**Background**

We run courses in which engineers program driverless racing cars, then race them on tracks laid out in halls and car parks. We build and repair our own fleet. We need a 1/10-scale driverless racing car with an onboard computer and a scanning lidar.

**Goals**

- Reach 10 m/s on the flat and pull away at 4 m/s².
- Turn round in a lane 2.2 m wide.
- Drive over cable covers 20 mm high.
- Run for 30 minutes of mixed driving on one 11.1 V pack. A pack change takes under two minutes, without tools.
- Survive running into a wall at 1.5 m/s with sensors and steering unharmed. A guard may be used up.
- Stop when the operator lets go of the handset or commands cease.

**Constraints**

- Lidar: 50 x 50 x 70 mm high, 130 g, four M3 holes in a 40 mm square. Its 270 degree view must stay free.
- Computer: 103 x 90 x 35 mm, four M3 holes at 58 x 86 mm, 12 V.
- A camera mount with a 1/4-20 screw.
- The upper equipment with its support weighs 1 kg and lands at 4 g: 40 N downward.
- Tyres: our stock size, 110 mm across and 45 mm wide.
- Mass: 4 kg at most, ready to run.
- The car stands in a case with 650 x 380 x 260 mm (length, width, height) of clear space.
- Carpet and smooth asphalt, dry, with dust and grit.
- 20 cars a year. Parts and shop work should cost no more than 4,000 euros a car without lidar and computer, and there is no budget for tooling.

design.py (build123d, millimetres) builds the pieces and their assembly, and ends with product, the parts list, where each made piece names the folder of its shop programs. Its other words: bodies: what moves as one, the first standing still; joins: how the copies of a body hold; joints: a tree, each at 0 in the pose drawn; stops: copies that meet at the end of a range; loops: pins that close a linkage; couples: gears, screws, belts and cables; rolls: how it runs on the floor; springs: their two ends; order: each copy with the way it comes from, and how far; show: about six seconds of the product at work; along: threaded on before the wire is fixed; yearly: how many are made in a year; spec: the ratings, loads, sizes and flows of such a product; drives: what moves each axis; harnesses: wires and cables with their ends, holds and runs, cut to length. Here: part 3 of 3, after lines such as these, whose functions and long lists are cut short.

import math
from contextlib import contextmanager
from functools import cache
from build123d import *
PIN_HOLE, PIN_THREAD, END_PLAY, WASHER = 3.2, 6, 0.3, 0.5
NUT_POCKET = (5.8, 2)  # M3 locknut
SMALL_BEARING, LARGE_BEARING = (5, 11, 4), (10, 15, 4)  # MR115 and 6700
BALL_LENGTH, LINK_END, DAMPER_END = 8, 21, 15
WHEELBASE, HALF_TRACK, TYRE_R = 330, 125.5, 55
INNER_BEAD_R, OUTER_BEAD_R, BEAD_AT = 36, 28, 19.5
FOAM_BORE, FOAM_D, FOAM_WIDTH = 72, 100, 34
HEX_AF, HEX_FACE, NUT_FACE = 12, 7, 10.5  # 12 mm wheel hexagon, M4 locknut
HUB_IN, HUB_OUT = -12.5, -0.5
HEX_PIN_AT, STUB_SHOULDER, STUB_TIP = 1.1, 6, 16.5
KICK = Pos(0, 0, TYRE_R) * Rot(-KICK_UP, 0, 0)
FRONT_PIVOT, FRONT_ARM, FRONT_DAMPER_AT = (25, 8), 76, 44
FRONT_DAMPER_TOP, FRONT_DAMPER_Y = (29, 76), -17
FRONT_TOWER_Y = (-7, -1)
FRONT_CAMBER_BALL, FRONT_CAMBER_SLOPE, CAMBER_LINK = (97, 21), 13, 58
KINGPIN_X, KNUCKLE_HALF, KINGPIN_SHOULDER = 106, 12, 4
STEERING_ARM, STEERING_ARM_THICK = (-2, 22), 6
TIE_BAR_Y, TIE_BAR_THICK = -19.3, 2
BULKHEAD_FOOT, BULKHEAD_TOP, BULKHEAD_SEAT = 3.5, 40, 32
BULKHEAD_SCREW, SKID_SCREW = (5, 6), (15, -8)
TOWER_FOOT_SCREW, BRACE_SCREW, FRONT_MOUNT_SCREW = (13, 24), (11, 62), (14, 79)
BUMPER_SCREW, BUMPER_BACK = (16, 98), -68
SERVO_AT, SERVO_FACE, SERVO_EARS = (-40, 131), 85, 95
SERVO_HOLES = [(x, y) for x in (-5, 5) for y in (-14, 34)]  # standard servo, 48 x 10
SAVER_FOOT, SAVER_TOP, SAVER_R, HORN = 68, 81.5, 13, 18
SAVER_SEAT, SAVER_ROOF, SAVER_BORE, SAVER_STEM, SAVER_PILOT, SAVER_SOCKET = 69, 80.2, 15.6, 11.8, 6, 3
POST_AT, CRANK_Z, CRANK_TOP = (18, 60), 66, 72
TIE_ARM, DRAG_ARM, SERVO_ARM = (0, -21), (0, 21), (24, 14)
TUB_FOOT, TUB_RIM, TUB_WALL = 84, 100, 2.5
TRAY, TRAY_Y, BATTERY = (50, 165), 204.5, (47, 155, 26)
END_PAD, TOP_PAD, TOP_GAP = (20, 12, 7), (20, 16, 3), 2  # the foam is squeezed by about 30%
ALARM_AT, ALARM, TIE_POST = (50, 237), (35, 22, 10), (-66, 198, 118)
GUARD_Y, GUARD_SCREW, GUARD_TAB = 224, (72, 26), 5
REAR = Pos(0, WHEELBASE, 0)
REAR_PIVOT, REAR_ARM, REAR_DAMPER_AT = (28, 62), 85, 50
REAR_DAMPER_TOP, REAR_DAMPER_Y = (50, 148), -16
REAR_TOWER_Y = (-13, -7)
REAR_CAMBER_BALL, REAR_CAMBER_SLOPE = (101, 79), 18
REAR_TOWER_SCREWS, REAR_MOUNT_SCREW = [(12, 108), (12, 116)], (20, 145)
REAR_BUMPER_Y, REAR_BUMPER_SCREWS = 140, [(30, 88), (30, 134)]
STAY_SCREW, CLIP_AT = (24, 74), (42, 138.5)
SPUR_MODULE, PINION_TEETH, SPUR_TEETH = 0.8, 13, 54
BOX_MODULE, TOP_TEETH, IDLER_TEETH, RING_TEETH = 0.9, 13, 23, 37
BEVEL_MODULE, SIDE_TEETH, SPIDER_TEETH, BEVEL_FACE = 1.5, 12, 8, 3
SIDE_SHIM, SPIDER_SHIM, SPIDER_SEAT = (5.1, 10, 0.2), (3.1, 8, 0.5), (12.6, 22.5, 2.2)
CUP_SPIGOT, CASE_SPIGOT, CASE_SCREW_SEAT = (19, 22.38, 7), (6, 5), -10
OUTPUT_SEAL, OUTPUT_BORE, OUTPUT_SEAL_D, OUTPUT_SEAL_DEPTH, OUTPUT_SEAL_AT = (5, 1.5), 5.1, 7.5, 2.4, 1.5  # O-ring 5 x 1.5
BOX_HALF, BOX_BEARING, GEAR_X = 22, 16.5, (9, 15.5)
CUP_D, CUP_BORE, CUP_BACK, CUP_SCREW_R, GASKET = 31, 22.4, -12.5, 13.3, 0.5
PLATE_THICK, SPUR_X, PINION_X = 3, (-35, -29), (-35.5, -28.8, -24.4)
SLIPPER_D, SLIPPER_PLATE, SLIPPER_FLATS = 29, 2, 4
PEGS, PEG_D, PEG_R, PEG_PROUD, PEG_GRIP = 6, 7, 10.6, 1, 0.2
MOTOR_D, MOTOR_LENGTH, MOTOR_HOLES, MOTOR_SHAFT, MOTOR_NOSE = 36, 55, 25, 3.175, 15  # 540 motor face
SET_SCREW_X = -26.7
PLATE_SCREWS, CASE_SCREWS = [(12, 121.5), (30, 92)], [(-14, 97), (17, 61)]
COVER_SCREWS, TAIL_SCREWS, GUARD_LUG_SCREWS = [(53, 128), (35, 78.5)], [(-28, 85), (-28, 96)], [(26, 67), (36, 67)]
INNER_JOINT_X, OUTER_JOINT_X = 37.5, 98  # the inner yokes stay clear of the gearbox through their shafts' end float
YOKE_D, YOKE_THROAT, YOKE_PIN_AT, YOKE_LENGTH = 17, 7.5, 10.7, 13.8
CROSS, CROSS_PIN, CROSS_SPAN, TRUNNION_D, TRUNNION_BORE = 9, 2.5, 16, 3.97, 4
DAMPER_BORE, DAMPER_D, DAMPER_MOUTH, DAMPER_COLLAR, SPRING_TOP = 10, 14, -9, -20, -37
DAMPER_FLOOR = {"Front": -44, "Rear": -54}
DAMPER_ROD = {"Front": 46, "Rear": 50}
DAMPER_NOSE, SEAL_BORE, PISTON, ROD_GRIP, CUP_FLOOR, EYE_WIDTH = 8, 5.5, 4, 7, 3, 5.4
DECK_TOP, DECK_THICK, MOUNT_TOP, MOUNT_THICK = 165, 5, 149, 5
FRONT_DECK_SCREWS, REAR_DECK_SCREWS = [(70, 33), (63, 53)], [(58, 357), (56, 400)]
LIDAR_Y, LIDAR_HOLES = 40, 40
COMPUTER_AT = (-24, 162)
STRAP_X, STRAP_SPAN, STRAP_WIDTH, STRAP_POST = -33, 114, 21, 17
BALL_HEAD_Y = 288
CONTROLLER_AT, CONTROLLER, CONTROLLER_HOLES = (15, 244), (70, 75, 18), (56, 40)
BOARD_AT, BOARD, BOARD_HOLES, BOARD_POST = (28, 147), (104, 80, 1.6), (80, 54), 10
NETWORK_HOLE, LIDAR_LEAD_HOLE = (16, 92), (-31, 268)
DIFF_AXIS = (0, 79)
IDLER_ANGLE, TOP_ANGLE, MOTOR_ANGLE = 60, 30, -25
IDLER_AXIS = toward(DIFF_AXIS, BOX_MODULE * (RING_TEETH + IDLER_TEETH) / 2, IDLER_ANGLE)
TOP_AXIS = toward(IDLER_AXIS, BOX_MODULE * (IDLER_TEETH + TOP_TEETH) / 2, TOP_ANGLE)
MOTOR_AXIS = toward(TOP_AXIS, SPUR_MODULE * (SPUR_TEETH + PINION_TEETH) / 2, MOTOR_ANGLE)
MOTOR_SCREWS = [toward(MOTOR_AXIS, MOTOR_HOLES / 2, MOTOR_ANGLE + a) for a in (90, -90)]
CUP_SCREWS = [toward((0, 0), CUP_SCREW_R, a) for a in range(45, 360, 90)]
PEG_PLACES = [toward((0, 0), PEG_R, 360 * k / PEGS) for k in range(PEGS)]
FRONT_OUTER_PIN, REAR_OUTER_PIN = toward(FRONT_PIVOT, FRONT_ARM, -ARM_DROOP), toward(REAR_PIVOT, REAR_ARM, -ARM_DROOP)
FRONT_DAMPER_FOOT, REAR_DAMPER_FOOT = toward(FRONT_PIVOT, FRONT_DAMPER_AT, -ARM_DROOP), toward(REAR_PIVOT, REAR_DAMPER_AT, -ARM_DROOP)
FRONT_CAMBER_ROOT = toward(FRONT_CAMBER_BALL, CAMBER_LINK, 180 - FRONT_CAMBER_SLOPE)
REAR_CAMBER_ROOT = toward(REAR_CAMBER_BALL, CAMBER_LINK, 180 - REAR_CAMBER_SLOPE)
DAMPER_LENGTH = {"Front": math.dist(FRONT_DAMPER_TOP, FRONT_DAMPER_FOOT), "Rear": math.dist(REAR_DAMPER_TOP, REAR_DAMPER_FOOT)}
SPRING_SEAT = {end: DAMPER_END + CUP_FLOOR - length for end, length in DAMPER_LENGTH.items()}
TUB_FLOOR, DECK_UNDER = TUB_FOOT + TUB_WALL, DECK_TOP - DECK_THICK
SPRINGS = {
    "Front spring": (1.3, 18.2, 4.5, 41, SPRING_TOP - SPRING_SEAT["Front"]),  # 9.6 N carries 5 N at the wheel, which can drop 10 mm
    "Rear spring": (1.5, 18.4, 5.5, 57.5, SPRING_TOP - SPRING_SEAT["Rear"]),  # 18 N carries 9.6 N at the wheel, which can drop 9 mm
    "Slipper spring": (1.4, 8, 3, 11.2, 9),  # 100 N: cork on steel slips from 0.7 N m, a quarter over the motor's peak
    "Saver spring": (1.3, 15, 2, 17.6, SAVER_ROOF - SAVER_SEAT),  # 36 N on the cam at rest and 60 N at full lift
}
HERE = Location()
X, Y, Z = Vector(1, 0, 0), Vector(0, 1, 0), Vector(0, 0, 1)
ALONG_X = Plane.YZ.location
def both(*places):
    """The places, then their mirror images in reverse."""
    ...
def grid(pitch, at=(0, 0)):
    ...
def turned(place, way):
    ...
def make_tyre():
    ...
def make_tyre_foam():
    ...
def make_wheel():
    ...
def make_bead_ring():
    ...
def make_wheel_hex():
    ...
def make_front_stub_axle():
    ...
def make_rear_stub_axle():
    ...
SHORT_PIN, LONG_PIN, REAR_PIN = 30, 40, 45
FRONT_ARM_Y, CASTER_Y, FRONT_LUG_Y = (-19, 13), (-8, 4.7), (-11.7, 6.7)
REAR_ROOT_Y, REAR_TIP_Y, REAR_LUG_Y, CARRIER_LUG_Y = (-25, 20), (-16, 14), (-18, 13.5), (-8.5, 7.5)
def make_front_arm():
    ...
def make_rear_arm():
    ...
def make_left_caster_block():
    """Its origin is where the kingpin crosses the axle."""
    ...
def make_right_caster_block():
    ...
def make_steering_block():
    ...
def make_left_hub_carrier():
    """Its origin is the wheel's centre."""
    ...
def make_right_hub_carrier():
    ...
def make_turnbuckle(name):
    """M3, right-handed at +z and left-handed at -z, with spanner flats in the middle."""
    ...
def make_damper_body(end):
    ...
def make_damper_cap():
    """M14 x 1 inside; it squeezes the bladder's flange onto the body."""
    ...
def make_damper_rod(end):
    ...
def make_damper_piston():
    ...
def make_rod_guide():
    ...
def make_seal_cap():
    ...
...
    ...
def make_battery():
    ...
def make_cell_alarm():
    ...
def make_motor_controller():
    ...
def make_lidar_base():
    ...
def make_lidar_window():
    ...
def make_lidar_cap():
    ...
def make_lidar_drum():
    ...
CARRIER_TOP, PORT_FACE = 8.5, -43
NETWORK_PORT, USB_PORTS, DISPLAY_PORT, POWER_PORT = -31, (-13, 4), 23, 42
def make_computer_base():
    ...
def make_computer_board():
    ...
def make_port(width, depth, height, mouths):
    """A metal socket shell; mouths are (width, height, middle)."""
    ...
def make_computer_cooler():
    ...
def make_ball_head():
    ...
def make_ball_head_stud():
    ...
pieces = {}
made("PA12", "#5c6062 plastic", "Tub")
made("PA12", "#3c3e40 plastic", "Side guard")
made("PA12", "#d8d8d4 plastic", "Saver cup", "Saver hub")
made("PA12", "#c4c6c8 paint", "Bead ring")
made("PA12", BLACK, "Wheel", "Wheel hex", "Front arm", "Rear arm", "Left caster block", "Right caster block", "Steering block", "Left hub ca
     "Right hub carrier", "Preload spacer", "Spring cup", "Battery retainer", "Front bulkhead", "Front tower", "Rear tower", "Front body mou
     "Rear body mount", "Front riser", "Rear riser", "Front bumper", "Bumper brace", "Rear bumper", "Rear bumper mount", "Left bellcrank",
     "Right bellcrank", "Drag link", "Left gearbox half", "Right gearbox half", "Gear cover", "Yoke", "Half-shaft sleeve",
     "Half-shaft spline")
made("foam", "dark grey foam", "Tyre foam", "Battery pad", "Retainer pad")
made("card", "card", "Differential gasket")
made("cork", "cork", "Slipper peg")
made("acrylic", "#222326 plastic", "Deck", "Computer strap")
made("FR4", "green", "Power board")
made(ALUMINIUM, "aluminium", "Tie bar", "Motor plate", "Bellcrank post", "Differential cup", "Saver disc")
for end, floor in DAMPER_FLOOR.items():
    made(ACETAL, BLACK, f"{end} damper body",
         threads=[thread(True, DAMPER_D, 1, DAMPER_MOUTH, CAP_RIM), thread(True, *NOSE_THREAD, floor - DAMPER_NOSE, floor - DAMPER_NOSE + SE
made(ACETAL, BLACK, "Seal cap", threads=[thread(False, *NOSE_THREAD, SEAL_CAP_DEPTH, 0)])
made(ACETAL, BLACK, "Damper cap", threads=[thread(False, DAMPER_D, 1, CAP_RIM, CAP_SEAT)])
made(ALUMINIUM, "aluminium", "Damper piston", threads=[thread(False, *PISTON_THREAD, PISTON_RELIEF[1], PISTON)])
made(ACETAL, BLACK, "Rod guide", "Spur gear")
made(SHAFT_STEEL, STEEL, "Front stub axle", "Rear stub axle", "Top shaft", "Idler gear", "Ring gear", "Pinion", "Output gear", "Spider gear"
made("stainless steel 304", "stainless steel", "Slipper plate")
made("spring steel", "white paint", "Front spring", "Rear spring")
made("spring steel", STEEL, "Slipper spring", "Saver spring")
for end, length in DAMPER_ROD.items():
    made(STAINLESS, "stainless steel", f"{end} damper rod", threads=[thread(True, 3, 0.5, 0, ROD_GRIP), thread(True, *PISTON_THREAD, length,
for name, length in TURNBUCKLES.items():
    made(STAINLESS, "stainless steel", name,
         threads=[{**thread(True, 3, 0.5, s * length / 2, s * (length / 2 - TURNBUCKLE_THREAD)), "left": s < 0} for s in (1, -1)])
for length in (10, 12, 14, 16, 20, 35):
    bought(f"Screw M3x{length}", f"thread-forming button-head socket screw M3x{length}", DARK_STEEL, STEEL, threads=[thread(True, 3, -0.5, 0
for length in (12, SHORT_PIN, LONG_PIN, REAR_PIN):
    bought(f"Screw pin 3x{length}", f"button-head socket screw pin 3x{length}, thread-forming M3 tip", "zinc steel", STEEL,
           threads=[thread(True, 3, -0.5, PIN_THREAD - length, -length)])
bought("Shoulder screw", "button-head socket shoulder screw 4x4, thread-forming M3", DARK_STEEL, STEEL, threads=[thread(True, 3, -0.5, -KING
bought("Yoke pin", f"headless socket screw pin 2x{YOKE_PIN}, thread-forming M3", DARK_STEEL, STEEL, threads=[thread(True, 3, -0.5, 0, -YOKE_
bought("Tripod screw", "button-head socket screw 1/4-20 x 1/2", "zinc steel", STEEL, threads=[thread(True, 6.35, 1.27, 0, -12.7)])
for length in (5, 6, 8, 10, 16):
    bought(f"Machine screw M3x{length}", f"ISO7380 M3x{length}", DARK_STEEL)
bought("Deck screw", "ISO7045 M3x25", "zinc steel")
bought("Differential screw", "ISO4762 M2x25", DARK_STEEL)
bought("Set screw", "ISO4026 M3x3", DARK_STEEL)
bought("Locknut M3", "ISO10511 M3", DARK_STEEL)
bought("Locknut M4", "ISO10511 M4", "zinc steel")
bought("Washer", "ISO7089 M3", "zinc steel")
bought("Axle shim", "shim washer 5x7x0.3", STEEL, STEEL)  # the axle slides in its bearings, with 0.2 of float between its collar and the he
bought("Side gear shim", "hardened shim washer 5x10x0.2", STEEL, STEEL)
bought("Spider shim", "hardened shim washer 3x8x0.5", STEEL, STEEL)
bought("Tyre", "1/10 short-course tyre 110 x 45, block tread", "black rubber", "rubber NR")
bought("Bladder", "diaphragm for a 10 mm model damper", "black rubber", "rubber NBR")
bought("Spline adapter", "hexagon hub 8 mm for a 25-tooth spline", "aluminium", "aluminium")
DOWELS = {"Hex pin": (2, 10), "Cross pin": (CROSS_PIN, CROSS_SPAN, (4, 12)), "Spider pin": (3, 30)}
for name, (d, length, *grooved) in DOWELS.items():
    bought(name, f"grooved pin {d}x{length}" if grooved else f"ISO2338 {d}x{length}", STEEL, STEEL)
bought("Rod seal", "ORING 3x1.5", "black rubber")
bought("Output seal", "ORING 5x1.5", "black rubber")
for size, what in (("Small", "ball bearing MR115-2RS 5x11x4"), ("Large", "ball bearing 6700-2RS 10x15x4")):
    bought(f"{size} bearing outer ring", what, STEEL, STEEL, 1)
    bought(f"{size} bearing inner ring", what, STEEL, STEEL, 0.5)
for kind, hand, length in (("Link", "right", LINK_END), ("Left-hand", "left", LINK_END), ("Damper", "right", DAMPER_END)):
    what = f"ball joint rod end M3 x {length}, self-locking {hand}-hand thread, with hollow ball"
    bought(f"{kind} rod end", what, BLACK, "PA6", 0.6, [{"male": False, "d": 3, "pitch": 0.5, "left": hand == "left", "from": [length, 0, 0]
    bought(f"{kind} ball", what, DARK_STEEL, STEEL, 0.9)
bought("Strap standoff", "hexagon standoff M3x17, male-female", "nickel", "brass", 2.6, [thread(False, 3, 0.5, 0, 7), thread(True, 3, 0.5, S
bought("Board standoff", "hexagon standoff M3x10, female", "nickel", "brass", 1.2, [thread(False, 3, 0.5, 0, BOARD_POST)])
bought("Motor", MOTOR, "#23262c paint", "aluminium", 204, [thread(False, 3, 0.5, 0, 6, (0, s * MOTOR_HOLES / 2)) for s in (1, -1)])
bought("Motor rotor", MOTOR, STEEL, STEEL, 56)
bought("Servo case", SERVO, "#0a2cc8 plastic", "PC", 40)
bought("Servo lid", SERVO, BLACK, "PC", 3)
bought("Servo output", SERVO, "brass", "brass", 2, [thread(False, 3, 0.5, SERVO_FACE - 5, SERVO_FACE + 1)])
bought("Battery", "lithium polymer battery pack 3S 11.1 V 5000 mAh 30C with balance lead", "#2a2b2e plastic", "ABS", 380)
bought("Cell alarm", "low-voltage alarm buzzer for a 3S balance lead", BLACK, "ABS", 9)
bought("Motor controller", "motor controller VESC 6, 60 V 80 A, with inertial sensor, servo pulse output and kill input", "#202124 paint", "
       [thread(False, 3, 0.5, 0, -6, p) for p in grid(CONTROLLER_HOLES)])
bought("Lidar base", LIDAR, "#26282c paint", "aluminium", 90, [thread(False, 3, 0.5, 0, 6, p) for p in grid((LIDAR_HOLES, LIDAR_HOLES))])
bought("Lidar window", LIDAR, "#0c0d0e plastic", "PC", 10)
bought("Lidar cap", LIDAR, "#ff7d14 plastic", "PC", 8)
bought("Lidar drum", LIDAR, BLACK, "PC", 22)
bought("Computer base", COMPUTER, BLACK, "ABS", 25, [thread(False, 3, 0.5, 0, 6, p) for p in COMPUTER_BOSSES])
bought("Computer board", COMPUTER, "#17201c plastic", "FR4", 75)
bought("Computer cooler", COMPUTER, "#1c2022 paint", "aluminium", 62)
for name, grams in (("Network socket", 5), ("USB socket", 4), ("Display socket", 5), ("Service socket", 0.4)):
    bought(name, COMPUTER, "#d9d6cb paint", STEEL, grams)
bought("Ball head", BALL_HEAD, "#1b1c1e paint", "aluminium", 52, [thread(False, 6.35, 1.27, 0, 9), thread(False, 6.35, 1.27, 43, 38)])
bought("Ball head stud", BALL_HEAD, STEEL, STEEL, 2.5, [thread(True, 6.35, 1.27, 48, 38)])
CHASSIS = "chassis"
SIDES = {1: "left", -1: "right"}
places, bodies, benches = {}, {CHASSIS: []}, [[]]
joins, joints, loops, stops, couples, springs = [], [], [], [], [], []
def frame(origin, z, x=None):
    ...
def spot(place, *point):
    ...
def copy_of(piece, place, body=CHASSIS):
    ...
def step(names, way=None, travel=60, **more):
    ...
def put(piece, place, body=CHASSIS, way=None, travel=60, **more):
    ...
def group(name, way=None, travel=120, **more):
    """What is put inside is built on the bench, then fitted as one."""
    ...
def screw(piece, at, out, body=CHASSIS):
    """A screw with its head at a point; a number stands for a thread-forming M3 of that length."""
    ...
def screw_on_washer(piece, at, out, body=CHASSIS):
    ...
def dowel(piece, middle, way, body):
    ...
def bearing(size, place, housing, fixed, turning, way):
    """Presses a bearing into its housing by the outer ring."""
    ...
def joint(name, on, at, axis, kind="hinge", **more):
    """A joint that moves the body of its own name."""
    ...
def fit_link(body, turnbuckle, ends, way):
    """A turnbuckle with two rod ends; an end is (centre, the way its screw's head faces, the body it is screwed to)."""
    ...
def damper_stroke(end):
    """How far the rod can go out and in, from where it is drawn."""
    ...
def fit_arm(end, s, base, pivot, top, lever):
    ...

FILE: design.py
def fit_damper(end, s, base, top, foot, y):
    corner = f"{SIDES[s]} {end.lower()}"
    case, rod, arm = f"{corner} damper", f"{corner} damper rod", f"{corner} arm"
    eye, ball, back = spot(base, s * top[0], y, top[1]), spot(base, s * foot[0], y, foot[1]), turned(base, Y)
    up = (eye - ball).normalized()
    place = frame(eye, up, back.cross(up))
    floor, rod_foot = DAMPER_FLOOR[end], DAMPER_END - ROD_GRIP - DAMPER_LENGTH[end]
    with group(case, turned(base, Vector(s * 0.3, 0, 1).normalized()), turn={"at": ball, "axis": back * s, "angle": 30}):
        body = put(f"{end} damper body", place, case)
        for z in (2.4, 4.1):
            put("Rod seal", place * Pos(0, 0, floor - z), case, -up, 12)
        put("Rod guide", place * Pos(0, 0, floor - DAMPER_NOSE), case, -up, 12)
        seal_cap = put("Seal cap", place * Pos(0, 0, floor - DAMPER_NOSE), case, -up, 12)
        with group(rod, up, 90):
            put(f"{end} damper rod", place * Pos(0, 0, rod_foot), rod)
            piston = put("Damper piston", place * Pos(0, 0, rod_foot + DAMPER_ROD[end] - PISTON), rod, up, 10)
        put("Bladder", place * Pos(0, 0, DAMPER_MOUTH), case, up, 10)
        put("Damper cap", place, case, up, 15)
        spacer = put("Preload spacer", place, case, -up, 80)
        spring = put(f"{end} spring", place * Pos(0, 0, SPRING_SEAT[end]), rod, -up, 70)
        cup = put("Spring cup", place * Pos(0, 0, SPRING_SEAT[end] - CUP_FLOOR), rod, -up, 20)
        step([copy_of("Damper rod end", frame(ball, back, up), rod), copy_of("Damper ball", frame(ball, back), arm)], -up, 15)
    screw("Screw pin 3x12", eye - back * (EYE_WIDTH / 2 + END_PLAY), -back)
    screw(20, ball - back * (BALL_LENGTH / 2 + 3), -back, arm)
    joint(case, CHASSIS, eye, back)
    joint(rod, case, spot(place, 0, 0, floor), up, "slide", range=list(damper_stroke(end)))
    loops.append({"between": [rod, arm], "at": ball, "axis": back, "type": "ball"})
    hinge = next(j for j in joints if j["name"] == arm)
    hinge["holds_by"] = [spring, spacer]
    stops.extend({"joint": arm, "at": angle, "between": pair} for angle, pair in zip(hinge["range"], ([piston, body], [cup, seal_cap])))
    springs.append({"copy": spring, "from": [case, spot(place, 0, 0, SPRING_TOP)], "to": [rod, spot(place, 0, 0, SPRING_SEAT[end])]})


def wheel_frame(s, y):
    return frame((s * HALF_TRACK, y, TYRE_R), s * X, Y)


def fit_hub(end, place, housing, carrier, wheel):
    """Bearings, stub axle, shim, cross pin and hexagon."""
    out = turned(place, Z)
    for z, way in ((HUB_IN, -out), (HUB_OUT - SMALL_BEARING[2], out)):
        bearing("Small", place * Pos(0, 0, z), housing, carrier, wheel, way)
    put(f"{end} stub axle", place, wheel, -out)
    put("Axle shim", place * Pos(0, 0, HUB_OUT), wheel, out, 25)
    dowel("Hex pin", spot(place, 0, 0, HEX_PIN_AT), -Y, wheel)
    put("Wheel hex", place, wheel, out, 25)
    joint(wheel, carrier, spot(place, 0, 0, (HUB_IN + HUB_OUT) / 2), X)


def fit_wheel(place, wheel):
    out = turned(place, Z)
    with group(wheel, out, 70):
        rim = put("Wheel", place, wheel)
        put("Tyre foam", place * Pos(0, 0, -FOAM_WIDTH / 2), wheel, out)
        tyre = put("Tyre", place, wheel, out)
        joins.append([tyre, rim, "glue"])
        joins.append([put("Bead ring", place * Pos(0, 0, BEAD_AT), wheel, out, 10), rim, "glue"])
    put("Locknut M4", place * Pos(0, 0, NUT_FACE), wheel, out, 20)
    return [wheel, tyre]


def fit_front_end():
    back, up = turned(KICK, Y), turned(KICK, Z)
    put("Front bulkhead", KICK, way=-up)
    for x, y in both(BULKHEAD_SCREW):
        screw(16, spot(KICK, x, y, BULKHEAD_SEAT), -up)
    put("Front tower", KICK, way=-back)
    for x, z in both(TOWER_FOOT_SCREW):
        screw(14, spot(KICK, x, FRONT_TOWER_Y[0], z), -back)
    put("Bumper brace", HERE, way=-back)
    for x, z in both(BRACE_SCREW):
        screw(16, spot(KICK, x, FRONT_TOWER_Y[0] - 3, z), -back)
    arms = {s: fit_arm("Front", s, KICK, FRONT_PIVOT, FRONT_DAMPER_TOP, FRONT_DAMPER_AT) for s in SIDES}
    put("Tie bar", frame(spot(KICK, 0, TIE_BAR_Y, FRONT_PIVOT[1]), -back, X), way=-back, travel=20)
    for s, side in SIDES.items():
        caster, knuckle, link = f"{side} caster block", f"{side} kingpin", f"{side} front camber link"
        centre = KICK * Pos(s * KINGPIN_X, 0, 0)
        screw(f"Screw pin 3x{LONG_PIN}", spot(KICK, s * FRONT_PIVOT[0], TIE_BAR_Y - TIE_BAR_THICK, FRONT_PIVOT[1]), -back)
        joint(caster, arms[s], spot(KICK, s * FRONT_OUTER_PIN[0], 0, FRONT_OUTER_PIN[1]), back)
        joint(knuckle, caster, centre.position, up)
        with group(caster, s * X, 50):
            put(f"{side.title()} caster block", centre, caster)
            with group(knuckle, s * X, 30):
                block = put("Steering block", centre * Rot(0, 90 - 90 * s, 0), knuckle)
                fit_hub("Front", wheel_frame(s, 0), block, knuckle, f"{side} front wheel")
            for way in (up, -up):
                screw("Shoulder screw", centre.position + way * (KNUCKLE_HALF + KINGPIN_SHOULDER), way, knuckle)
        screw(f"Screw pin 3x{SHORT_PIN}", spot(KICK, s * FRONT_OUTER_PIN[0], FRONT_ARM_Y[0], FRONT_OUTER_PIN[1]), -back, arms[s])
        root, ball = (spot(KICK, s * x, FRONT_TOWER_Y[1] + BALL_LENGTH / 2, z) for x, z in (FRONT_CAMBER_ROOT, FRONT_CAMBER_BALL))
        fit_link(link, "Short turnbuckle", [(root, back, CHASSIS), (ball, back, caster)], back)
        joint(link, CHASSIS, root, back)
        loops.append({"between": [link, caster], "at": ball, "axis": back, "type": "ball"})
        fit_damper("Front", s, KICK, FRONT_DAMPER_TOP, FRONT_DAMPER_FOOT, FRONT_DAMPER_Y)


def fit_steering():
    servo, up = Pos(*SERVO_AT), turned(KICK, Z)
    ball_z = CRANK_Z - BALL_LENGTH / 2
    step([copy_of("Servo case", servo), copy_of("Servo lid", servo), copy_of("Servo output", servo, "steering")], Z)
    for x, y in SERVO_HOLES:
        screw(10, spot(servo, x, y, SERVO_EARS + 2.5), Z)
    # The cup gives way on the hub only in a crash; both are listed on one body
    with group("servo saver", -Z, 30):
        hub = put("Saver hub", servo, "steering")
        joins.append([put("Spline adapter", servo, "steering", Z, 15), hub, "glue"])
        put("Saver cup", servo, "steering", -Z, 20)
    spring = put("Saver spring", servo * Pos(0, 0, SAVER_SEAT), "steering", -Z, 20)
    springs.append({"copy": spring, "from": ["steering", spot(servo, 0, 0, SAVER_SEAT)], "to": ["steering", spot(servo, 0, 0, SAVER_ROOF)]})
    put("Saver disc", servo, "steering", -Z, 15)
    screw("Machine screw M3x16", spot(servo, 0, 0, SAVER_FOOT), -Z, "steering")
    joint("steering", CHASSIS, spot(servo, 0, 0, SERVO_FACE), Z, range=[-45, 45])
    posts = {s: Pos(s * POST_AT[0], POST_AT[1]) for s in SIDES}
    pivots = {s: spot(posts[s], *DRAG_ARM, CRANK_TOP) for s in SIDES}
    with group("bellcranks", -Z, 50):
        put("Drag link", Pos((pivots[1] + pivots[-1]) / 2), "drag link")
        for s, side in SIDES.items():
            put(f"{side.title()} bellcrank", posts[s], f"{side} bellcrank", -Z, 30)
            screw("Shoulder screw", pivots[s] + Z * KINGPIN_SHOULDER, Z, f"{side} bellcrank")
    for s, side in SIDES.items():
        put("Bellcrank post", posts[s], way=-Z)
        screw(35, spot(posts[s], 0, 0, POST_FOOT), -Z)
        joint(f"{side} bellcrank", CHASSIS, spot(posts[s], 0, 0, CRANK_TOP), Z)
    joint("drag link", "right bellcrank", pivots[-1], Z)
    loops.append({"between": ["drag link", "left bellcrank"], "at": pivots[1], "axis": Z})
    rods = [(f"{side} toe link", "Long turnbuckle", turned(KICK, Y), (spot(posts[s], s * TIE_ARM[0], TIE_ARM[1], ball_z), -Z, f"{side} bellcrank"),
             (spot(KICK, s * (KINGPIN_X + STEERING_ARM[0]), STEERING_ARM[1], (STEERING_ARM_THICK + BALL_LENGTH) / 2), up, f"{side} kingpin")) for s, side in SIDES.items()]
    rods.append(("servo link", "Short turnbuckle", -Z, (spot(servo, HORN, 0, ball_z), -Z, "steering"),
                 (spot(posts[-1], -SERVO_ARM[0], SERVO_ARM[1], ball_z), -Z, "right bellcrank")))
    for name, turnbuckle, way, first, second in rods:
        fit_link(name, turnbuckle, [first, second], way)
        joint(name, first[2], first[0], (second[0] - first[0]).normalized(), "ball")
        loops.append({"between": [name, second[2]], "at": second[0], "axis": second[1], "type": "ball"})


def shaft_frame(axis, turn=0):
    return REAR * Pos(0, *axis) * ALONG_X * Rot(0, 0, turn)


def meshed(turn, teeth, line, mate):
    """The turn of a gear that meshes with one at that turn; line is the direction from the one to the other."""
    return line + 180 + 180 / mate - (turn - line) * teeth / mate


def fit_differential():
    place = shaft_frame(DIFF_AXIS)
    centre, seal = place.position, GEAR_X[0] + OUTPUT_SEAL_AT
    joint("drive", CHASSIS, centre, X, after={"left rear arm": 0, "right rear arm": 0})
    cup = put("Differential cup", place, "drive")
    put("Output seal", place * Pos(0, 0, -seal), "drive", X, 30)
    put("Side gear shim", frame(centre - X * GEAR_X[0], X), "drive", X, 30)
    right = put("Output gear", frame(centre, -X, Y), "right output", X)
    for way in (Z, -Z):
        put("Spider shim", frame(centre + way * SPIDER_SEAT[1] / 2, -way), "drive", X, 30)
    spiders = [put("Spider gear", frame(centre, way, X) * Rot(0, 0, 180 / SPIDER_TEETH), name, X, 30) for name, way in (("upper spider", Z), ("lower spider", -Z))]
    joins.append([dowel("Spider pin", centre, Z, "drive"), cup, "glue"])  # retaining compound holds it and keeps the oil in
    left = put("Output gear", frame(centre, X, Y), "left output", X, 30)
    put("Side gear shim", frame(centre + X * GEAR_X[0], -X), "drive", X, 30)
    put("Differential gasket", place * Pos(0, 0, GEAR_X[0] - GASKET), "drive", X, 30)
    with group("ring gear", X, 30):
        ring = put("Ring gear", place, "drive")
        put("Output seal", place * Pos(0, 0, seal), "drive", -X, 30)
    for u, v in CUP_SCREWS:
        screw("Differential screw", spot(place, u, v, CUP_BACK), -X, "drive")
    for name, way, far in (("left output", X, 15), ("right output", X, -15), ("upper spider", Z, 8), ("lower spider", -Z, 8)):
        joint(name, "drive", centre + way * far, way)
    ratio = SIDE_TEETH / SPIDER_TEETH
    couples.extend([{"follows": "upper spider", "drive": "left output", "ratio": -ratio, "between": [spiders[0], left]},
                    {"follows": "lower spider", "drive": "left output", "ratio": -ratio, "between": [spiders[1], left]},
                    {"follows": "right output", "drive": "upper spider", "ratio": 1 / ratio, "between": [right, spiders[0]]}])
    return ring

def fit_gearbox():
    idler_turn = meshed(0, RING_TEETH, IDLER_ANGLE, IDLER_TEETH)
    top_turn = meshed(idler_turn, IDLER_TEETH, TOP_ANGLE, TOP_TEETH)
    top, rotor = shaft_frame(TOP_AXIS, top_turn), shaft_frame(MOTOR_AXIS, meshed(top_turn, SPUR_TEETH, MOTOR_ANGLE, PINION_TEETH) % (360 / PINION_TEETH))
    shafts = (("Large", DIFF_AXIS, "drive"), ("Small", IDLER_AXIS, "idler"), ("Small", TOP_AXIS, "top shaft"))
    plate_face = -BOX_HALF - PLATE_THICK
    half = put("Right gearbox half", REAR)
    for size, axis, body in shafts:
        bearing(size, shaft_frame(axis) * Pos(0, 0, -JOURNAL_END), half, CHASSIS, body, X)
    with group("differential", X, 70):
        ring = fit_differential()
    idler = put("Idler gear", shaft_frame(IDLER_AXIS, idler_turn), "idler", X)
    shaft = put("Top shaft", top, "top shaft", X, 90)
    with group("left gearbox half", X, 50):
        half = put("Left gearbox half", REAR)
        for size, axis, body in shafts:
            bearing(size, shaft_frame(axis) * Pos(0, 0, BOX_BEARING), half, CHASSIS, body, -X)
    for y, z in CASE_SCREWS:
        screw(20, spot(REAR, CASE_SCREW_SEAT, y, z), -X)
    put("Motor plate", REAR * Pos(plate_face, 0, 0) * ALONG_X, way=-X)
    for y, z in PLATE_SCREWS:
        screw(35, spot(REAR, plate_face, y, z), -X)
    step([copy_of("Motor", shaft_frame(MOTOR_AXIS, MOTOR_ANGLE) * Pos(0, 0, -BOX_HALF)), copy_of("Motor rotor", rotor, "motor")], X, 80)
    for y, z in MOTOR_SCREWS:
        screw("Machine screw M3x8", spot(REAR, plate_face, y, z), -X)
    pinion = put("Pinion", rotor, "motor", -X, 30)
    screw("Set screw", spot(rotor, MOTOR_FLAT + 3, 0, SET_SCREW_X), turned(rotor, X), "motor")
    # The slipper clutch: the spur rides on a bearing, and the spring squeezes its cork pegs between two keyed plates
    # It slips only under a shock, so the spur is listed on the shaft's body
    outer_plate = SPUR_X[0] - PEG_PROUD - SLIPPER_PLATE
    spring_foot = outer_plate - SPRINGS["Slipper spring"][4]
    put("Slipper plate", top * Pos(0, 0, SPUR_X[1] + PEG_PROUD), "top shaft", -X, 40)
    with group("spur", -X, 40):
        spur = put("Spur gear", top, "top shaft")
        bearing("Small", top * Pos(0, 0, SPUR_SEAT), spur, "top shaft", "top shaft", X)
        for u, v in PEG_PLACES:
            joins.append([put("Slipper peg", top * Pos(u, v, SPUR_X[0] - PEG_PROUD), "top shaft", -X, 15), spur, "press"])
    for piece, z in (("Slipper plate", outer_plate), ("Slipper spring", spring_foot)):
        put(piece, top * Pos(0, 0, z), "top shaft", -X, 40)
    put("Locknut M4", top * Pos(0, 0, spring_foot) * Rot(180, 0, 0), "top shaft", -X, 15)
    springs.append({"copy": "Slipper spring-1", "from": ["top shaft", spot(top, 0, 0, spring_foot)], "to": ["top shaft", spot(top, 0, 0, outer_plate)]})
    for name, axis in (("idler", IDLER_AXIS), ("top shaft", TOP_AXIS), ("motor", MOTOR_AXIS)):
        joint(name, CHASSIS, spot(REAR, 0, *axis), X)
    couples.extend([{"follows": "idler", "drive": "drive", "ratio": -RING_TEETH / IDLER_TEETH, "between": [idler, ring]},
                    {"follows": "top shaft", "drive": "idler", "ratio": -IDLER_TEETH / TOP_TEETH, "between": [shaft, idler]},
                    {"follows": "motor", "drive": "top shaft", "ratio": -SPUR_TEETH / PINION_TEETH, "between": [pinion, spur]}])


def fit_half_shaft(s, side):
    """A splined shaft that telescopes between two universal joints."""
    output, wheel, sleeve, spline = f"{side} output", f"{side} rear wheel", f"{side} half-shaft", f"{side} half-shaft spline"
    inner, outer = spot(REAR, s * INNER_JOINT_X, *DIFF_AXIS), spot(REAR, s * OUTER_JOINT_X, 0, TYRE_R)
    along = (outer - inner).normalized()
    across = along.cross(Y) * s

    def universal_joint(piece, body, centre, way, cross, hub, hub_way):
        put(piece, frame(centre, way, across), body)
        block = put("Joint cross", frame(centre, Y, across), cross, -way, 15)
        put("Yoke", frame(centre, hub_way, Y), hub, hub_way, 20)
        trunnion = put("Trunnion", frame(centre, across, Y), cross, across, 25)
        pin = dowel("Cross pin", centre, Y, cross)
        joins.extend([pin, part, "press"] for part in (block, trunnion))

    with group(sleeve, s * X, 40):
        universal_joint("Half-shaft sleeve", sleeve, inner, along, f"{side} inner cross", output, -s * X)
        with group(spline, along, 40):
            universal_joint("Half-shaft spline", spline, outer, -along, f"{side} outer cross", wheel, s * X)
    put("Yoke pin", frame(inner - s * X * YOKE_PIN_AT + Y * YOKE_D / 2, Y), output, path=[17 * Y, 12 * s * X])
    joint(f"{side} inner cross", output, inner, Y)
    joint(sleeve, f"{side} inner cross", inner, across)
    joint(spline, sleeve, (inner + outer) / 2, along, "slide", range=[-3, 3])
    joint(f"{side} outer cross", spline, outer, across)
    loops.extend({"between": [f"{side} outer cross", wheel], "at": outer + ear * (YOKE_D + CROSS) / 4, "axis": Y} for ear in (Y, -Y))


def fit_rear_end():
    with group("gearbox", Y, 60):
        fit_gearbox()
    for s in SIDES:
        for y, z in TAIL_SCREWS:
            screw(14, spot(REAR, s * (BOX_HALF + 6), y, z), s * X)
    put("Rear tower", REAR, way=Z)
    for x, z in both(*REAR_TOWER_SCREWS):
        screw(12, spot(REAR, x, REAR_TOWER_Y[0], z), -Y)
    for s, side in SIDES.items():
        carrier, link, wheel = f"{side} hub carrier", f"{side} rear camber link", f"{side} rear wheel"
        arm = fit_arm("Rear", s, REAR, REAR_PIVOT, REAR_DAMPER_TOP, REAR_DAMPER_AT)
        screw(f"Screw pin 3x{REAR_PIN}", spot(REAR, s * REAR_PIVOT[0], REAR_ROOT_Y[0], REAR_PIVOT[1]), -Y, arm)
        fit_half_shaft(s, side)
        joint(carrier, arm, spot(REAR, s * REAR_OUTER_PIN[0], 0, REAR_OUTER_PIN[1]), Y)
        with group(carrier, s * X, 50):
            housing = put(f"{side.title()} hub carrier", Pos(s * HALF_TRACK, WHEELBASE, TYRE_R), carrier)
            fit_hub("Rear", wheel_frame(s, WHEELBASE), housing, carrier, wheel)
        screw(f"Screw pin 3x{SHORT_PIN}", spot(REAR, s * REAR_OUTER_PIN[0], REAR_TIP_Y[0], REAR_OUTER_PIN[1]), -Y, arm)
        screw("Yoke pin", spot(REAR, s * (OUTER_JOINT_X + YOKE_PIN_AT), YOKE_D / 2, TYRE_R), Y, wheel)
        root, ball = (spot(REAR, s * x, REAR_TOWER_Y[1] + BALL_LENGTH / 2, z) for x, z in (REAR_CAMBER_ROOT, REAR_CAMBER_BALL))
        fit_link(link, "Short turnbuckle", [(root, Y, CHASSIS), (ball, -Y, carrier)], Vector(s, 0, 0.6).normalized())
        joint(link, CHASSIS, root, Y)
        loops.append({"between": [link, carrier], "at": ball, "axis": Y, "type": "ball"})
        fit_damper("Rear", s, REAR, REAR_DAMPER_TOP, REAR_DAMPER_FOOT, REAR_DAMPER_Y)
    put("Gear cover", REAR, path=[-30 * X, 90 * Y])
    for y, z in COVER_SCREWS:
        screw("Machine screw M3x6", spot(REAR, -BOX_HALF - PLATE_THICK - 3, y, z), -X)


def fit_guards_and_mounts():
    put("Front bumper", HERE, way=-Y)
    for x, y in both(SKID_SCREW):
        screw(10, spot(KICK, x, y, BULKHEAD_FOOT - 3), turned(KICK, -Z))
    for x, z in both(BUMPER_SCREW):
        screw(10, (x, BUMPER_BACK - 3, z), -Y)
    put("Rear bumper mount", REAR, way=Y)
    for s in SIDES:
        for y, z in GUARD_LUG_SCREWS:
            screw(12, spot(REAR, s * (BOX_HALF + 4), y, z), s * X)
        guard = Pos(0, GUARD_Y) * Rot(0, 0, 90 - 90 * s)
        put("Side guard", guard, way=s * X)
        for y in (-GUARD_SCREW[1], GUARD_SCREW[1]):
            screw(14, spot(guard, GUARD_SCREW[0], y, TUB_FOOT - GUARD_TAB), -Z)
    put("Rear bumper", REAR * Pos(0, REAR_BUMPER_Y), way=Y)
    for x, z in both(*REAR_BUMPER_SCREWS):
        screw(16, spot(REAR, x, REAR_BUMPER_Y + 4.5, z), Y)
    put("Front body mount", HERE, path=[Vector(0, 10, 0), 50 * Z])
    for x, z in both(FRONT_MOUNT_SCREW):
        screw(14, spot(KICK, x, FRONT_TOWER_Y[0], z), turned(KICK, -Y))
    put("Rear body mount", REAR, way=Z)
    for x, z in both(REAR_MOUNT_SCREW):
        screw(14, spot(REAR, x, REAR_TOWER_Y[0], z), -Y)
    for x, y in both(STAY_SCREW):
        screw(12, spot(REAR, x, y, MOUNT_TOP), Z)
    for s in SIDES:
        joins.append([put("Battery pad", frame((0, TRAY_Y + s * TRAY[1] / 2, TUB_FLOOR + END_PAD[1] / 2), -s * Y, X), way=Z), "Tub-1", "glue"])


def fit_battery():
    joins.append([put("Cell alarm", Pos(*ALARM_AT, TUB_FLOOR), path=[22 * Z, 100 * X]), "Tub-1", "glue"])
    put("Battery", Pos(0, TRAY_Y, TUB_FLOOR), path=[14 * Z, 85 * X, 7 * Z, 80 * X])
    with group("retainer", path=[10 * X, 15 * Z, 35 * X, 5 * Z, 120 * X]):
        retainer = put("Battery retainer", RETAINER)
        joins.append([put("Retainer pad", RETAINER * Pos(0, 0, RETAINER_UNDER - TOP_PAD[2]), way=-Z), retainer, "glue"])
    joins.append([retainer, "Tub-1", "snap"])


KIT = Pos(*COMPUTER_AT, DECK_TOP)


def fit_deck():
    lidar, head = Pos(0, LIDAR_Y, DECK_TOP), Pos(0, BALL_HEAD_Y, DECK_TOP)
    board_z = DECK_UNDER - BOARD_POST
    sockets = [("Network socket", NETWORK_PORT), *(("USB socket", y) for y in USB_PORTS), ("Display socket", DISPLAY_PORT), ("Service socket", -44.5)]
    put("Front riser", HERE, way=Z)
    put("Rear riser", HERE, way=Z)
    with group("deck", Z, 80):
        put("Deck", Pos(0, 0, DECK_UNDER))
        put("Motor controller", Pos(*CONTROLLER_AT, DECK_UNDER), way=-Z)
        for x, y in grid(BOARD_HOLES, BOARD_AT):
            put("Board standoff", Pos(x, y, board_z), way=-Z)
        for x, y in UNDERSLUNG_SCREWS:
            screw_on_washer("Machine screw M3x10", (x, y, DECK_TOP), Z)
        step([copy_of(f"Computer {part}", KIT) for part in ("base", "board", "cooler")]
             + [copy_of(name, KIT * Pos(PORT_FACE, y, CARRIER_TOP)) for name, y in sockets], Z)
        for x, y in COMPUTER_SCREWS:
            screw_on_washer("Machine screw M3x10", (x, y, DECK_UNDER), -Z)
        put("Power board", Pos(*BOARD_AT, board_z) * Rot(180, 0, 0), way=-Z)
        for x, y in grid(BOARD_HOLES, BOARD_AT):
            screw("Machine screw M3x5", (x, y, board_z - BOARD[2]), -Z)
        with group("strap", Z, 50):
            put("Computer strap", Pos(STRAP_X, COMPUTER_AT[1], DECK_TOP + STRAP_POST))
            for x, y in STRAP_POSTS:
                put("Strap standoff", Pos(x, y, DECK_TOP), way=-Z)
        for x, y in STRAP_POSTS:
            screw_on_washer("Machine screw M3x10", (x, y, DECK_UNDER), -Z)
        step([copy_of(f"Lidar {part}", lidar) for part in ("base", "window", "cap")] + [copy_of("Lidar drum", lidar, "lidar")], Z)
        for x, y in LIDAR_SCREWS:
            screw_on_washer("Machine screw M3x10", (x, y, DECK_UNDER), -Z)
        step([copy_of("Ball head", head), copy_of("Ball head stud", head)], Z)
        screw("Tripod screw", (0, BALL_HEAD_Y, DECK_UNDER), -Z)
    for x, y in both(*FRONT_DECK_SCREWS, *REAR_DECK_SCREWS):
        screw_on_washer("Deck screw", (x, y, DECK_TOP), Z)
        put("Locknut M3", frame((x, y, MOUNT_TOP - MOUNT_THICK + NUT_POCKET[1]), -Z), path=[-10 * Z, X * math.copysign(40, x)])
    joint("lidar", CHASSIS, spot(lidar, 0, 0, 30), Z)


put("Tub", HERE)
fit_front_end()
fit_steering()
fit_rear_end()
fit_guards_and_mounts()
fit_deck()
wheels = [fit_wheel(wheel_frame(s, y), f"{side} {end} wheel") for end, y in (("front", 0), ("rear", WHEELBASE)) for s, side in SIDES.items()]
fit_battery()

# ---------------------------------------------------------------- wiring
# Pack, 11.1 V: through the XT90 pair to J1 of the power board, where all of it passes a 30 A fuse. Its balance lead feeds the cell alarm.
# Drive rail, 11.1 V, 25 A from J4: the motor controller, which limits the pack's current to that, and the three phases to 50 A for seconds.
# The motor is also the brake and the odometer.
# 12 V rail, 5 A, behind a 5 A fuse: computer 1.3 A from J2, which feeds its own fan; lidar 0.4 A from J3, behind a 1 A fuse.
# 5 V rail, 3 A, from the 12 V rail: servo, 2.5 A at stall, from J5; its pulses come from the controller by J6.
# The switch, or a pack under 9.7 V, drops both rails and with them RUN at J6: the controller's kill input then cuts the motor.
# Data: lidar to computer by Ethernet, computer to motor controller by USB. The car has no stop button: it drives only while a
# gamepad button is held, the controller stops when its commands time out, and the XT90 isolates it.


def socket(on, by, at, out, row=Y, **more):
    return {"on": on, "by": by, "at": at, "out": out, "row": row, **more}


def port(y, z):
    return spot(KIT, PORT_FACE, y, CARRIER_TOP + z)


def controller(by, x, y, out, row=Y, **more):
    return socket("Motor controller-1", by, [CONTROLLER_AT[0] + x, CONTROLLER_AT[1] + y, DECK_UNDER - 10], out, row, **more)


SIDE_FACE, END_FACE, LIDAR_SHOULDER = -CONTROLLER[0] / 2, CONTROLLER[1] / 2, DECK_TOP + 35
PACK_PLUG, PACK_TOP = [TIE_POST[0], 232, TIE_POST[2] + 4], TUB_FLOOR + BATTERY[2]
harnesses = [
    {"name": "Pack lead",
     "ends": {"pack": socket("Battery-1", "lead", [-4, 273, PACK_TOP], Z, pitch=5.5),
              "plug": {"by": "XT90", "at": PACK_PLUG, "out": Y, "row": X, "mates": "Supply.plug"}},
     "runs": [["pack", 100, [-18, 278, 131], [-48, 282, 126], "plug"]],
     "wires": [["VBAT", "pack.1", "plug.1", "AWG12 red silicone", 28], ["GND", "pack.2", "plug.2", "AWG12 black silicone", 28]]},
    {"name": "Balance lead",
     "ends": {"pack": socket("Battery-1", "lead", [BATTERY[0] / 2, 274, PACK_TOP - 6], X, pitch=1.6),
              "alarm": socket("Cell alarm-1", "JST XH 4", [ALARM_AT[0], ALARM_AT[1] + ALARM[1] / 2, TUB_FLOOR + 7.1], Y, X)},
     "runs": [["pack", 50, [44, 270, 103], "alarm"]],
     "wires": [[net, f"pack.{k}", f"alarm.{k}", f"AWG22 {colour} silicone", 0.05]
               for k, (net, colour) in enumerate((("GND", "black"), ("CELL1", "blue"), ("CELL2", "yellow"), ("VBAT", "red")), 1)]},
    {"name": "Supply",
     "ends": {"plug": {"by": "XT90", "at": PACK_PLUG, "out": -Y, "row": X, "mates": "Pack lead.plug"}, "board": {"board": "Power board-1", "ref": "J1"}},
     "holds": {"post": {"tie": "Tub-1", "at": [*TIE_POST[:2], PACK_PLUG[2]], "along": -Y}},
     "runs": [["plug", 14, "post", 85, [-64, 160, 132], [-54, 144, 142], "board"]],
     "wires": [["VBAT", "plug.1", "board.2", "AWG12 red silicone", 28], ["GND", "plug.2", "board.1", "AWG12 black silicone", 28]]},
    {"name": "Controller supply", "after": "Power board-1",
     "ends": {"controller": controller("lead", SIDE_FACE, -26, -X, pitch=6), "board": {"board": "Power board-1", "ref": "J4", "keyed": "J1 has pins and J4 sockets"}},
     "runs": [["controller", 110, [-48, 214, 147], [-66, 192, 145], [-60, 166, 145], "board"]],
     "wires": [["VMAIN", "board.2", "controller.1", "AWG12 red silicone", 25], ["GND", "board.1", "controller.2", "AWG12 black silicone", 25]]},
    {"name": "Controller signals", "after": "Power board-1",
     "ends": {"controller": controller("JST PH 3", -SIDE_FACE, -26, X), "board": {"board": "Power board-1", "ref": "J6"}},
     "runs": [["controller", 48, [70, 212, 148], "board"]],
     "wires": [[net, f"board.{k}", f"controller.{k}", f"AWG26 {colour}", 0.01] for k, (net, colour) in enumerate((("GND", "black"), ("RUN", "green"), ("PULSE", "white")), 1)]},
    {"name": "Motor leads",
     "ends": {"controller": controller("bullet", 0, END_FACE, Y, X, pitch=8, mm2=4, amps=60),  # 4 mm gold bullets
              "motor": socket("Motor-1", "lead", spot(REAR, 26, MOTOR_AXIS[0], MOTOR_AXIS[1] + MOTOR_D / 2), Z, pitch=5)},
     "holds": {"mount": {"by": "Rear body mount-1", "at": spot(REAR, 0, *CLIP_AT), "along": Y}},
     "runs": [["controller", 92, [10, 320, 131], "mount"],
              {"via": ["mount", 220, [-16, 402, 126], [-44, 424, 130], [-52, 428, 157], [-36, 428, 169], [-12, 428, 158], [8, 408, 135], "motor"], "dressed": True}],
     "wires": [[phase, f"controller.{k}", f"motor.{k}", f"AWG12 {colour} silicone", 25] for k, (phase, colour) in enumerate(zip("UVW", ("blue", "yellow", "white")), 1)]},
    {"name": "Servo lead",
     "ends": {"servo": socket("Servo case-1", "lead", [SERVO_AT[0], SERVO_AT[1] - 10, 116], -Y, X, pitch=1.6),
              "board": {"board": "Power board-1", "ref": "J5"}},
     "holds": {"lid": {"by": "tape", "on": "Servo lid-1", "at": [SERVO_AT[0], 150, 124], "along": Y}},
     "runs": [{"via": ["servo", 60, [-38, 110, 121], [-39, 125, 128], "lid", 128, [-44, 180, 116], [-42, 198, 124], [-20, 200, 140], [2, 199, 144], "board"], "cover": "bonded"}],
     "wires": [[net, f"servo.{k}", f"board.{k}", f"AWG22 {colour}", amps] for k, (net, colour, amps) in enumerate((("GND", "black", 2.5), ("+5V", "red", 2.5), ("PULSE", "white", 0.01)), 1)]},
    {"name": "Computer supply",
     "ends": {"computer": socket("Computer board-1", "barrel", port(POWER_PORT, 6.5), -X), "board": {"board": "Power board-1", "ref": "J2"}},
     "runs": [{"via": ["computer", 218, [-122, 204, 177], [-143, 204, 153], [-126, 200, 131], [-98, 186, 134], [-84, 156, 144], [-64, 130, 145], "board"],
               "dressed": True}],
     "cables": [{"kind": "2x0.5 cable", "d": 3.6, "from": "board", "to": "computer", "cores": [["+12V", "1", "1", "red", 1.3], ["GND", "2", "2", "black", 1.3]]}]},
    {"name": "USB",
     "ends": {"computer": socket("USB socket-1", "USB-A", port(USB_PORTS[0], 4), -X), "controller": controller("micro USB", SIDE_FACE, -4, -X)},
     "holds": {"guard": {"tie": "Side guard-2", "at": [-117, 200, 108.3], "along": Y}},
     "runs": [{"via": ["computer", 140, [-126, 149, 174], [-139, 149, 148], [-128, 156, 120], [-117, 178, 108.3], "guard"], "dressed": True},
              ["guard", 108, [-114, 228, 118], [-88, 232, 140], "controller"]],
     "cables": [{"kind": "black USB cable", "d": 3.8, "from": "computer", "to": "controller", "amps": 0.1}]},
    {"name": "Lidar data",
     "ends": {"computer": socket("Network socket-1", "RJ45", port(NETWORK_PORT, 6.5), -X),
              "lidar": socket("Lidar base-1", "lead", [NETWORK_HOLE[0], LIDAR_Y + 25, DECK_TOP + 20], Y, X)},
     "holds": {"nose": {"tie": "Tub-1", "at": [-10, 81.5, 115.5], "along": X}},
     "runs": [["computer", 205, [-117, 128, 171], [-126, 122, 152], [-120, 114, 129], [-101, 104, 110], [-73, 92, 102], [-50, 86, 108],
               "nose", 108, [NETWORK_HOLE[0] + 4, 96, DECK_UNDER], "lidar"]],
     "cables": [{"kind": "black Cat6", "d": 5, "from": "lidar", "to": "computer"}]},
    {"name": "Lidar supply",
     "ends": {"lidar": socket("Lidar base-1", "lead", [14, LIDAR_Y + 22.5, LIDAR_SHOULDER], Z, X), "board": {"board": "Power board-1", "ref": "J3"}},
     "holds": {"deck": {"by": "tape", "on": "Deck-1", "at": [-56, 215, DECK_UNDER - 2.3], "along": -Y}},
     "runs": [{"via": ["lidar", 329, [12, 80, 219], [8, 110, 220], [-1, 170, 212], [-12, 235, 204], [-20, 266, 199], [-28, 277, 178],
                       [-32, 272, 151], [-48, 246, 151], "deck"], "dressed": True},
              ["deck", 56, [-50, 190, 153], "board"]],
     "cables": [{"kind": "2x0.25 cable", "d": 4.4, "from": "board", "to": "lidar", "cores": [["+12V_LIDAR", "1", "1", "brown", 0.4], ["GND", "2", "2", "blue", 0.4]]}]},
]


def scene(seconds, lidar, drive=0, steering=0, front=0, rear=0):
    # The caster presses the inner front wheel down as it steers, so its arm gives way
    arms = {f"{side} {end} arm": angle for s, side in SIDES.items()
            for end, angle in (("front", front + 0.035 * abs(steering) + 0.085 * s * steering), ("rear", rear))}
    return {"move": {"lidar": lidar, "drive": drive, "steering": steering, **arms}, "seconds": seconds}


def copies(name, shape):
    return [place * shape for place in places[name]]


if __name__ == "__main__":
    assembly = Compound(children=[
        *copies("Tub", make_tub()),  # Tub
        *copies("Side guard", make_side_guard()),  # Side guard
        *copies("Saver cup", make_saver_cup()),  # Saver cup
        *copies("Saver hub", make_saver_hub()),  # Saver hub
        *copies("Bead ring", make_bead_ring()),  # Bead ring
        *copies("Wheel", make_wheel()),  # Wheel
        *copies("Wheel hex", make_wheel_hex()),  # Wheel hex
        *copies("Front arm", make_front_arm()),  # Front arm
        *copies("Rear arm", make_rear_arm()),  # Rear arm
        *copies("Left caster block", make_left_caster_block()),  # Left caster block
        *copies("Right caster block", make_right_caster_block()),  # Right caster block
        *copies("Steering block", make_steering_block()),  # Steering block
        *copies("Left hub carrier", make_left_hub_carrier()),  # Left hub carrier
        *copies("Right hub carrier", make_right_hub_carrier()),  # Right hub carrier
        *copies("Preload spacer", make_preload_spacer()),  # Preload spacer
        *copies("Spring cup", make_spring_cup()),  # Spring cup
        *copies("Battery retainer", make_battery_retainer()),  # Battery retainer
        *copies("Front bulkhead", make_front_bulkhead()),  # Front bulkhead
        *copies("Front tower", make_front_tower()),  # Front tower
        *copies("Rear tower", make_rear_tower()),  # Rear tower
        *copies("Front body mount", make_front_body_mount()),  # Front body mount
        *copies("Rear body mount", make_rear_body_mount()),  # Rear body mount
        *copies("Front riser", make_riser(FRONT_DECK_SCREWS)),  # Front riser
        *copies("Rear riser", make_riser(REAR_DECK_SCREWS)),  # Rear riser
        *copies("Front bumper", make_front_bumper()),  # Front bumper
        *copies("Bumper brace", make_bumper_brace()),  # Bumper brace
        *copies("Rear bumper", make_rear_bumper()),  # Rear bumper
        *copies("Rear bumper mount", make_rear_bumper_mount()),  # Rear bumper mount
        *copies("Left bellcrank", make_bellcrank(1, [TIE_ARM, DRAG_ARM])),  # Left bellcrank
        *copies("Right bellcrank", make_bellcrank(-1, [TIE_ARM, DRAG_ARM, SERVO_ARM])),  # Right bellcrank
        *copies("Drag link", make_drag_link()),  # Drag link
        *copies("Left gearbox half", make_gearbox_half(1)),  # Left gearbox half
        *copies("Right gearbox half", make_gearbox_half(-1)),  # Right gearbox half
        *copies("Gear cover", make_gear_cover()),  # Gear cover
        *copies("Yoke", make_yoke()),  # Yoke
        *copies("Half-shaft sleeve", make_half_shaft_sleeve()),  # Half-shaft sleeve
        *copies("Half-shaft spline", make_half_shaft_spline()),  # Half-shaft spline
        *copies("Tyre", make_tyre()),  # Tyre
        *copies("Tyre foam", make_tyre_foam()),  # Tyre foam
        *copies("Battery pad", make_foam_pad(*END_PAD)),  # Battery pad
        *copies("Retainer pad", make_foam_pad(*TOP_PAD)),  # Retainer pad
        *copies("Bladder", make_bladder()),  # Bladder
        *copies("Differential gasket", make_differential_gasket()),  # Differential gasket
        *copies("Slipper peg", make_slipper_peg()),  # Slipper peg
        *copies("Deck", make_deck()),  # Deck
        *copies("Computer strap", make_computer_strap()),  # Computer strap
        *copies("Power board", make_power_board()),  # Power board
        *copies("Tie bar", make_tie_bar()),  # Tie bar
        *copies("Motor plate", make_motor_plate()),  # Motor plate
        *copies("Bellcrank post", make_bellcrank_post()),  # Bellcrank post
        *copies("Differential cup", make_differential_cup()),  # Differential cup
        *copies("Front damper body", make_damper_body("Front")),  # Front damper body
        *copies("Rear damper body", make_damper_body("Rear")),  # Rear damper body
        *copies("Seal cap", make_seal_cap()),  # Seal cap
        *copies("Damper cap", make_damper_cap()),  # Damper cap
        *copies("Damper piston", make_damper_piston()),  # Damper piston
        *copies("Rod guide", make_rod_guide()),  # Rod guide
        *copies("Spur gear", make_spur_gear()),  # Spur gear
        *copies("Front stub axle", make_front_stub_axle()),  # Front stub axle
        *copies("Rear stub axle", make_rear_stub_axle()),  # Rear stub axle
        *copies("Top shaft", make_top_shaft()),  # Top shaft
        *copies("Idler gear", make_idler_gear()),  # Idler gear
        *copies("Ring gear", make_ring_gear()),  # Ring gear
        *copies("Pinion", make_pinion()),  # Pinion
        *copies("Output gear", make_output_gear()),  # Output gear
        *copies("Spider gear", make_spider_gear()),  # Spider gear
        *copies("Joint cross", make_joint_cross()),  # Joint cross
        *copies("Trunnion", make_trunnion()),  # Trunnion
        *copies("Slipper plate", make_slipper_plate()),  # Slipper plate
        *copies("Front spring", make_spring("Front spring")),  # Front spring
        *copies("Rear spring", make_spring("Rear spring")),  # Rear spring
        *copies("Slipper spring", make_spring("Slipper spring")),  # Slipper spring
        *copies("Saver spring", make_spring("Saver spring")),  # Saver spring
        *copies("Saver disc", make_saver_disc()),  # Saver disc
        *copies("Front damper rod", make_damper_rod("Front")),  # Front damper rod
        *copies("Rear damper rod", make_damper_rod("Rear")),  # Rear damper rod
        *copies("Short turnbuckle", make_turnbuckle("Short turnbuckle")),  # Short turnbuckle
        *copies("Long turnbuckle", make_turnbuckle("Long turnbuckle")),  # Long turnbuckle
        *copies("Screw M3x10", make_button_screw(10)),  # Screw M3x10
        *copies("Screw M3x12", make_button_screw(12)),  # Screw M3x12
        *copies("Screw M3x14", make_button_screw(14)),  # Screw M3x14
        *copies("Screw M3x16", make_button_screw(16)),  # Screw M3x16
        *copies("Screw M3x20", make_button_screw(20)),  # Screw M3x20
        *copies("Screw M3x35", make_button_screw(35)),  # Screw M3x35
        *copies("Screw pin 3x12", make_button_screw(12)),  # Screw pin 3x12
        *copies("Screw pin 3x30", make_button_screw(30)),  # Screw pin 3x30
        *copies("Screw pin 3x40", make_button_screw(40)),  # Screw pin 3x40
        *copies("Screw pin 3x45", make_button_screw(45)),  # Screw pin 3x45
        *copies("Shoulder screw", make_button_screw(10, KINGPIN_SHOULDER)),  # Shoulder screw
        *copies("Yoke pin", make_yoke_pin()),  # Yoke pin
        *copies("Tripod screw", make_button_screw(12.7, d=6.35)),  # Tripod screw
        *copies("Machine screw M3x5", make_button_screw(5)),  # Machine screw M3x5
        *copies("Machine screw M3x6", make_button_screw(6)),  # Machine screw M3x6
        *copies("Machine screw M3x8", make_button_screw(8)),  # Machine screw M3x8
        *copies("Machine screw M3x10", make_button_screw(10)),  # Machine screw M3x10
        *copies("Machine screw M3x16", make_button_screw(16)),  # Machine screw M3x16
        *copies("Deck screw", make_pan_screw(25)),  # Deck screw
        *copies("Differential screw", make_cap_screw(2, 25)),  # Differential screw
        *copies("Set screw", make_set_screw()),  # Set screw
        *copies("Locknut M3", make_locknut(3)),  # Locknut M3
        *copies("Locknut M4", make_locknut(4)),  # Locknut M4
        *copies("Washer", make_washer(3.2, 7, WASHER)),  # Washer
        *copies("Axle shim", make_washer(5.05, 7, 0.3)),  # Axle shim
        *copies("Side gear shim", make_washer(*SIDE_SHIM)),  # Side gear shim
        *copies("Spider shim", make_washer(*SPIDER_SHIM)),  # Spider shim
        *copies("Spline adapter", make_spline_adapter()),  # Spline adapter
        *copies("Hex pin", make_dowel(*DOWELS["Hex pin"])),  # Hex pin
        *copies("Cross pin", make_dowel(*DOWELS["Cross pin"])),  # Cross pin
        *copies("Spider pin", make_dowel(*DOWELS["Spider pin"])),  # Spider pin
        *copies("Rod seal", make_o_ring(3, 1.5)),  # Rod seal
        *copies("Output seal", make_o_ring(*OUTPUT_SEAL)),  # Output seal
        *copies("Small bearing outer ring", make_bearing_ring(SMALL_BEARING, outer=True)),  # Small bearing outer ring
        *copies("Small bearing inner ring", make_bearing_ring(SMALL_BEARING, outer=False)),  # Small bearing inner ring
        *copies("Large bearing outer ring", make_bearing_ring(LARGE_BEARING, outer=True)),  # Large bearing outer ring
        *copies("Large bearing inner ring", make_bearing_ring(LARGE_BEARING, outer=False)),  # Large bearing inner ring
        *copies("Link rod end", make_rod_end(LINK_END)),  # Link rod end
        *copies("Link ball", make_hollow_ball()),  # Link ball
        *copies("Left-hand rod end", make_rod_end(LINK_END)),  # Left-hand rod end
        *copies("Left-hand ball", make_hollow_ball()),  # Left-hand ball
        *copies("Damper rod end", make_rod_end(DAMPER_END)),  # Damper rod end
        *copies("Damper ball", make_hollow_ball()),  # Damper ball
        *copies("Strap standoff", make_standoff(STRAP_POST, 5.5)),  # Strap standoff
        *copies("Board standoff", make_standoff(BOARD_POST)),  # Board standoff
        *copies("Motor", make_motor()),  # Motor
        *copies("Motor rotor", make_motor_rotor()),  # Motor rotor
        *copies("Servo case", make_servo_case()),  # Servo case
        *copies("Servo lid", make_servo_lid()),  # Servo lid
        *copies("Servo output", make_servo_output()),  # Servo output
        *copies("Battery", make_battery()),  # Battery
        *copies("Cell alarm", make_cell_alarm()),  # Cell alarm
        *copies("Motor controller", make_motor_controller()),  # Motor controller
        *copies("Lidar base", make_lidar_base()),  # Lidar base
        *copies("Lidar window", make_lidar_window()),  # Lidar window
        *copies("Lidar cap", make_lidar_cap()),  # Lidar cap
        *copies("Lidar drum", make_lidar_drum()),  # Lidar drum
        *copies("Computer base", make_computer_base()),  # Computer base
        *copies("Computer board", make_computer_board()),  # Computer board
        *copies("Computer cooler", make_computer_cooler()),  # Computer cooler
        *copies("Network socket", make_port(16, 21.5, 13.5, [(11.9, 6.9, 6.5)])),  # Network socket
        *copies("USB socket", make_port(14.5, 17.5, 15.5, [(12.4, 4.9, 4), (12.4, 4.9, 12)])),  # USB socket
        *copies("Display socket", make_port(18, 18, 17.5, [(16, 4.8, 4), (14, 4.5, 13)])),  # Display socket
        *copies("Service socket", make_port(8, 6, 3, [(7, 1.9, 1.5)])),  # Service socket
        *copies("Ball head", make_ball_head()),  # Ball head
        *copies("Ball head stud", make_ball_head_stud()),  # Ball head stud
    ])

product = {
    "name": "RC car autonomous racing platform",
    "yearly": 20,
    "pieces": pieces,
    "bodies": bodies,
    "joins": joins,
    "joints": joints,
    "stops": stops,
    "loops": loops,
    "couples": couples,
    "springs": springs,
    "rolls": {"along": [0, -1, 0], "wheels": wheels, "driven_by": "left rear wheel"},
    "drives": [
        # 2.7 mN m an ampere through 11.82 : 1, at 25 A and at 50 A
        {"joint": "drive", "by": ["Motor-1", "Motor rotor-1"], "rated": 0.8, "peak": 1.6, "speed": 19700},
        {"joint": "steering", "by": ["Servo case-1", "Servo output-1"], "rated": 0.45, "peak": 0.9, "speed": 350},
        {"joint": "lidar", "by": ["Lidar base-1", "Lidar drum-1"], "rated": 0.002, "peak": 0.005, "speed": 14400},
    ],
    "harnesses": harnesses,
    "order": benches[0],
    "show": [
        scene(0.7, lidar=360, steering=40),
        scene(1.0, lidar=720, steering=-40),
        scene(0.6, lidar=1080),
        scene(0.9, lidar=1440, drive=180, rear=10),
        scene(1.0, lidar=1800, drive=480, steering=15),
        scene(1.0, lidar=2160, drive=780, steering=-15),
        scene(0.8, lidar=2520, drive=900, front=10),
        scene(0.5, lidar=2880, drive=900),
    ],
    "spec": {"grams": 3350, "size": [296, 565, 235], "volts": 11.1,
             "loads": [{"on": "Deck-1", "newtons": 40, "way": [0, 0, -1]}]},  # 1 kg of deck and electronics, landing at 4 g
}
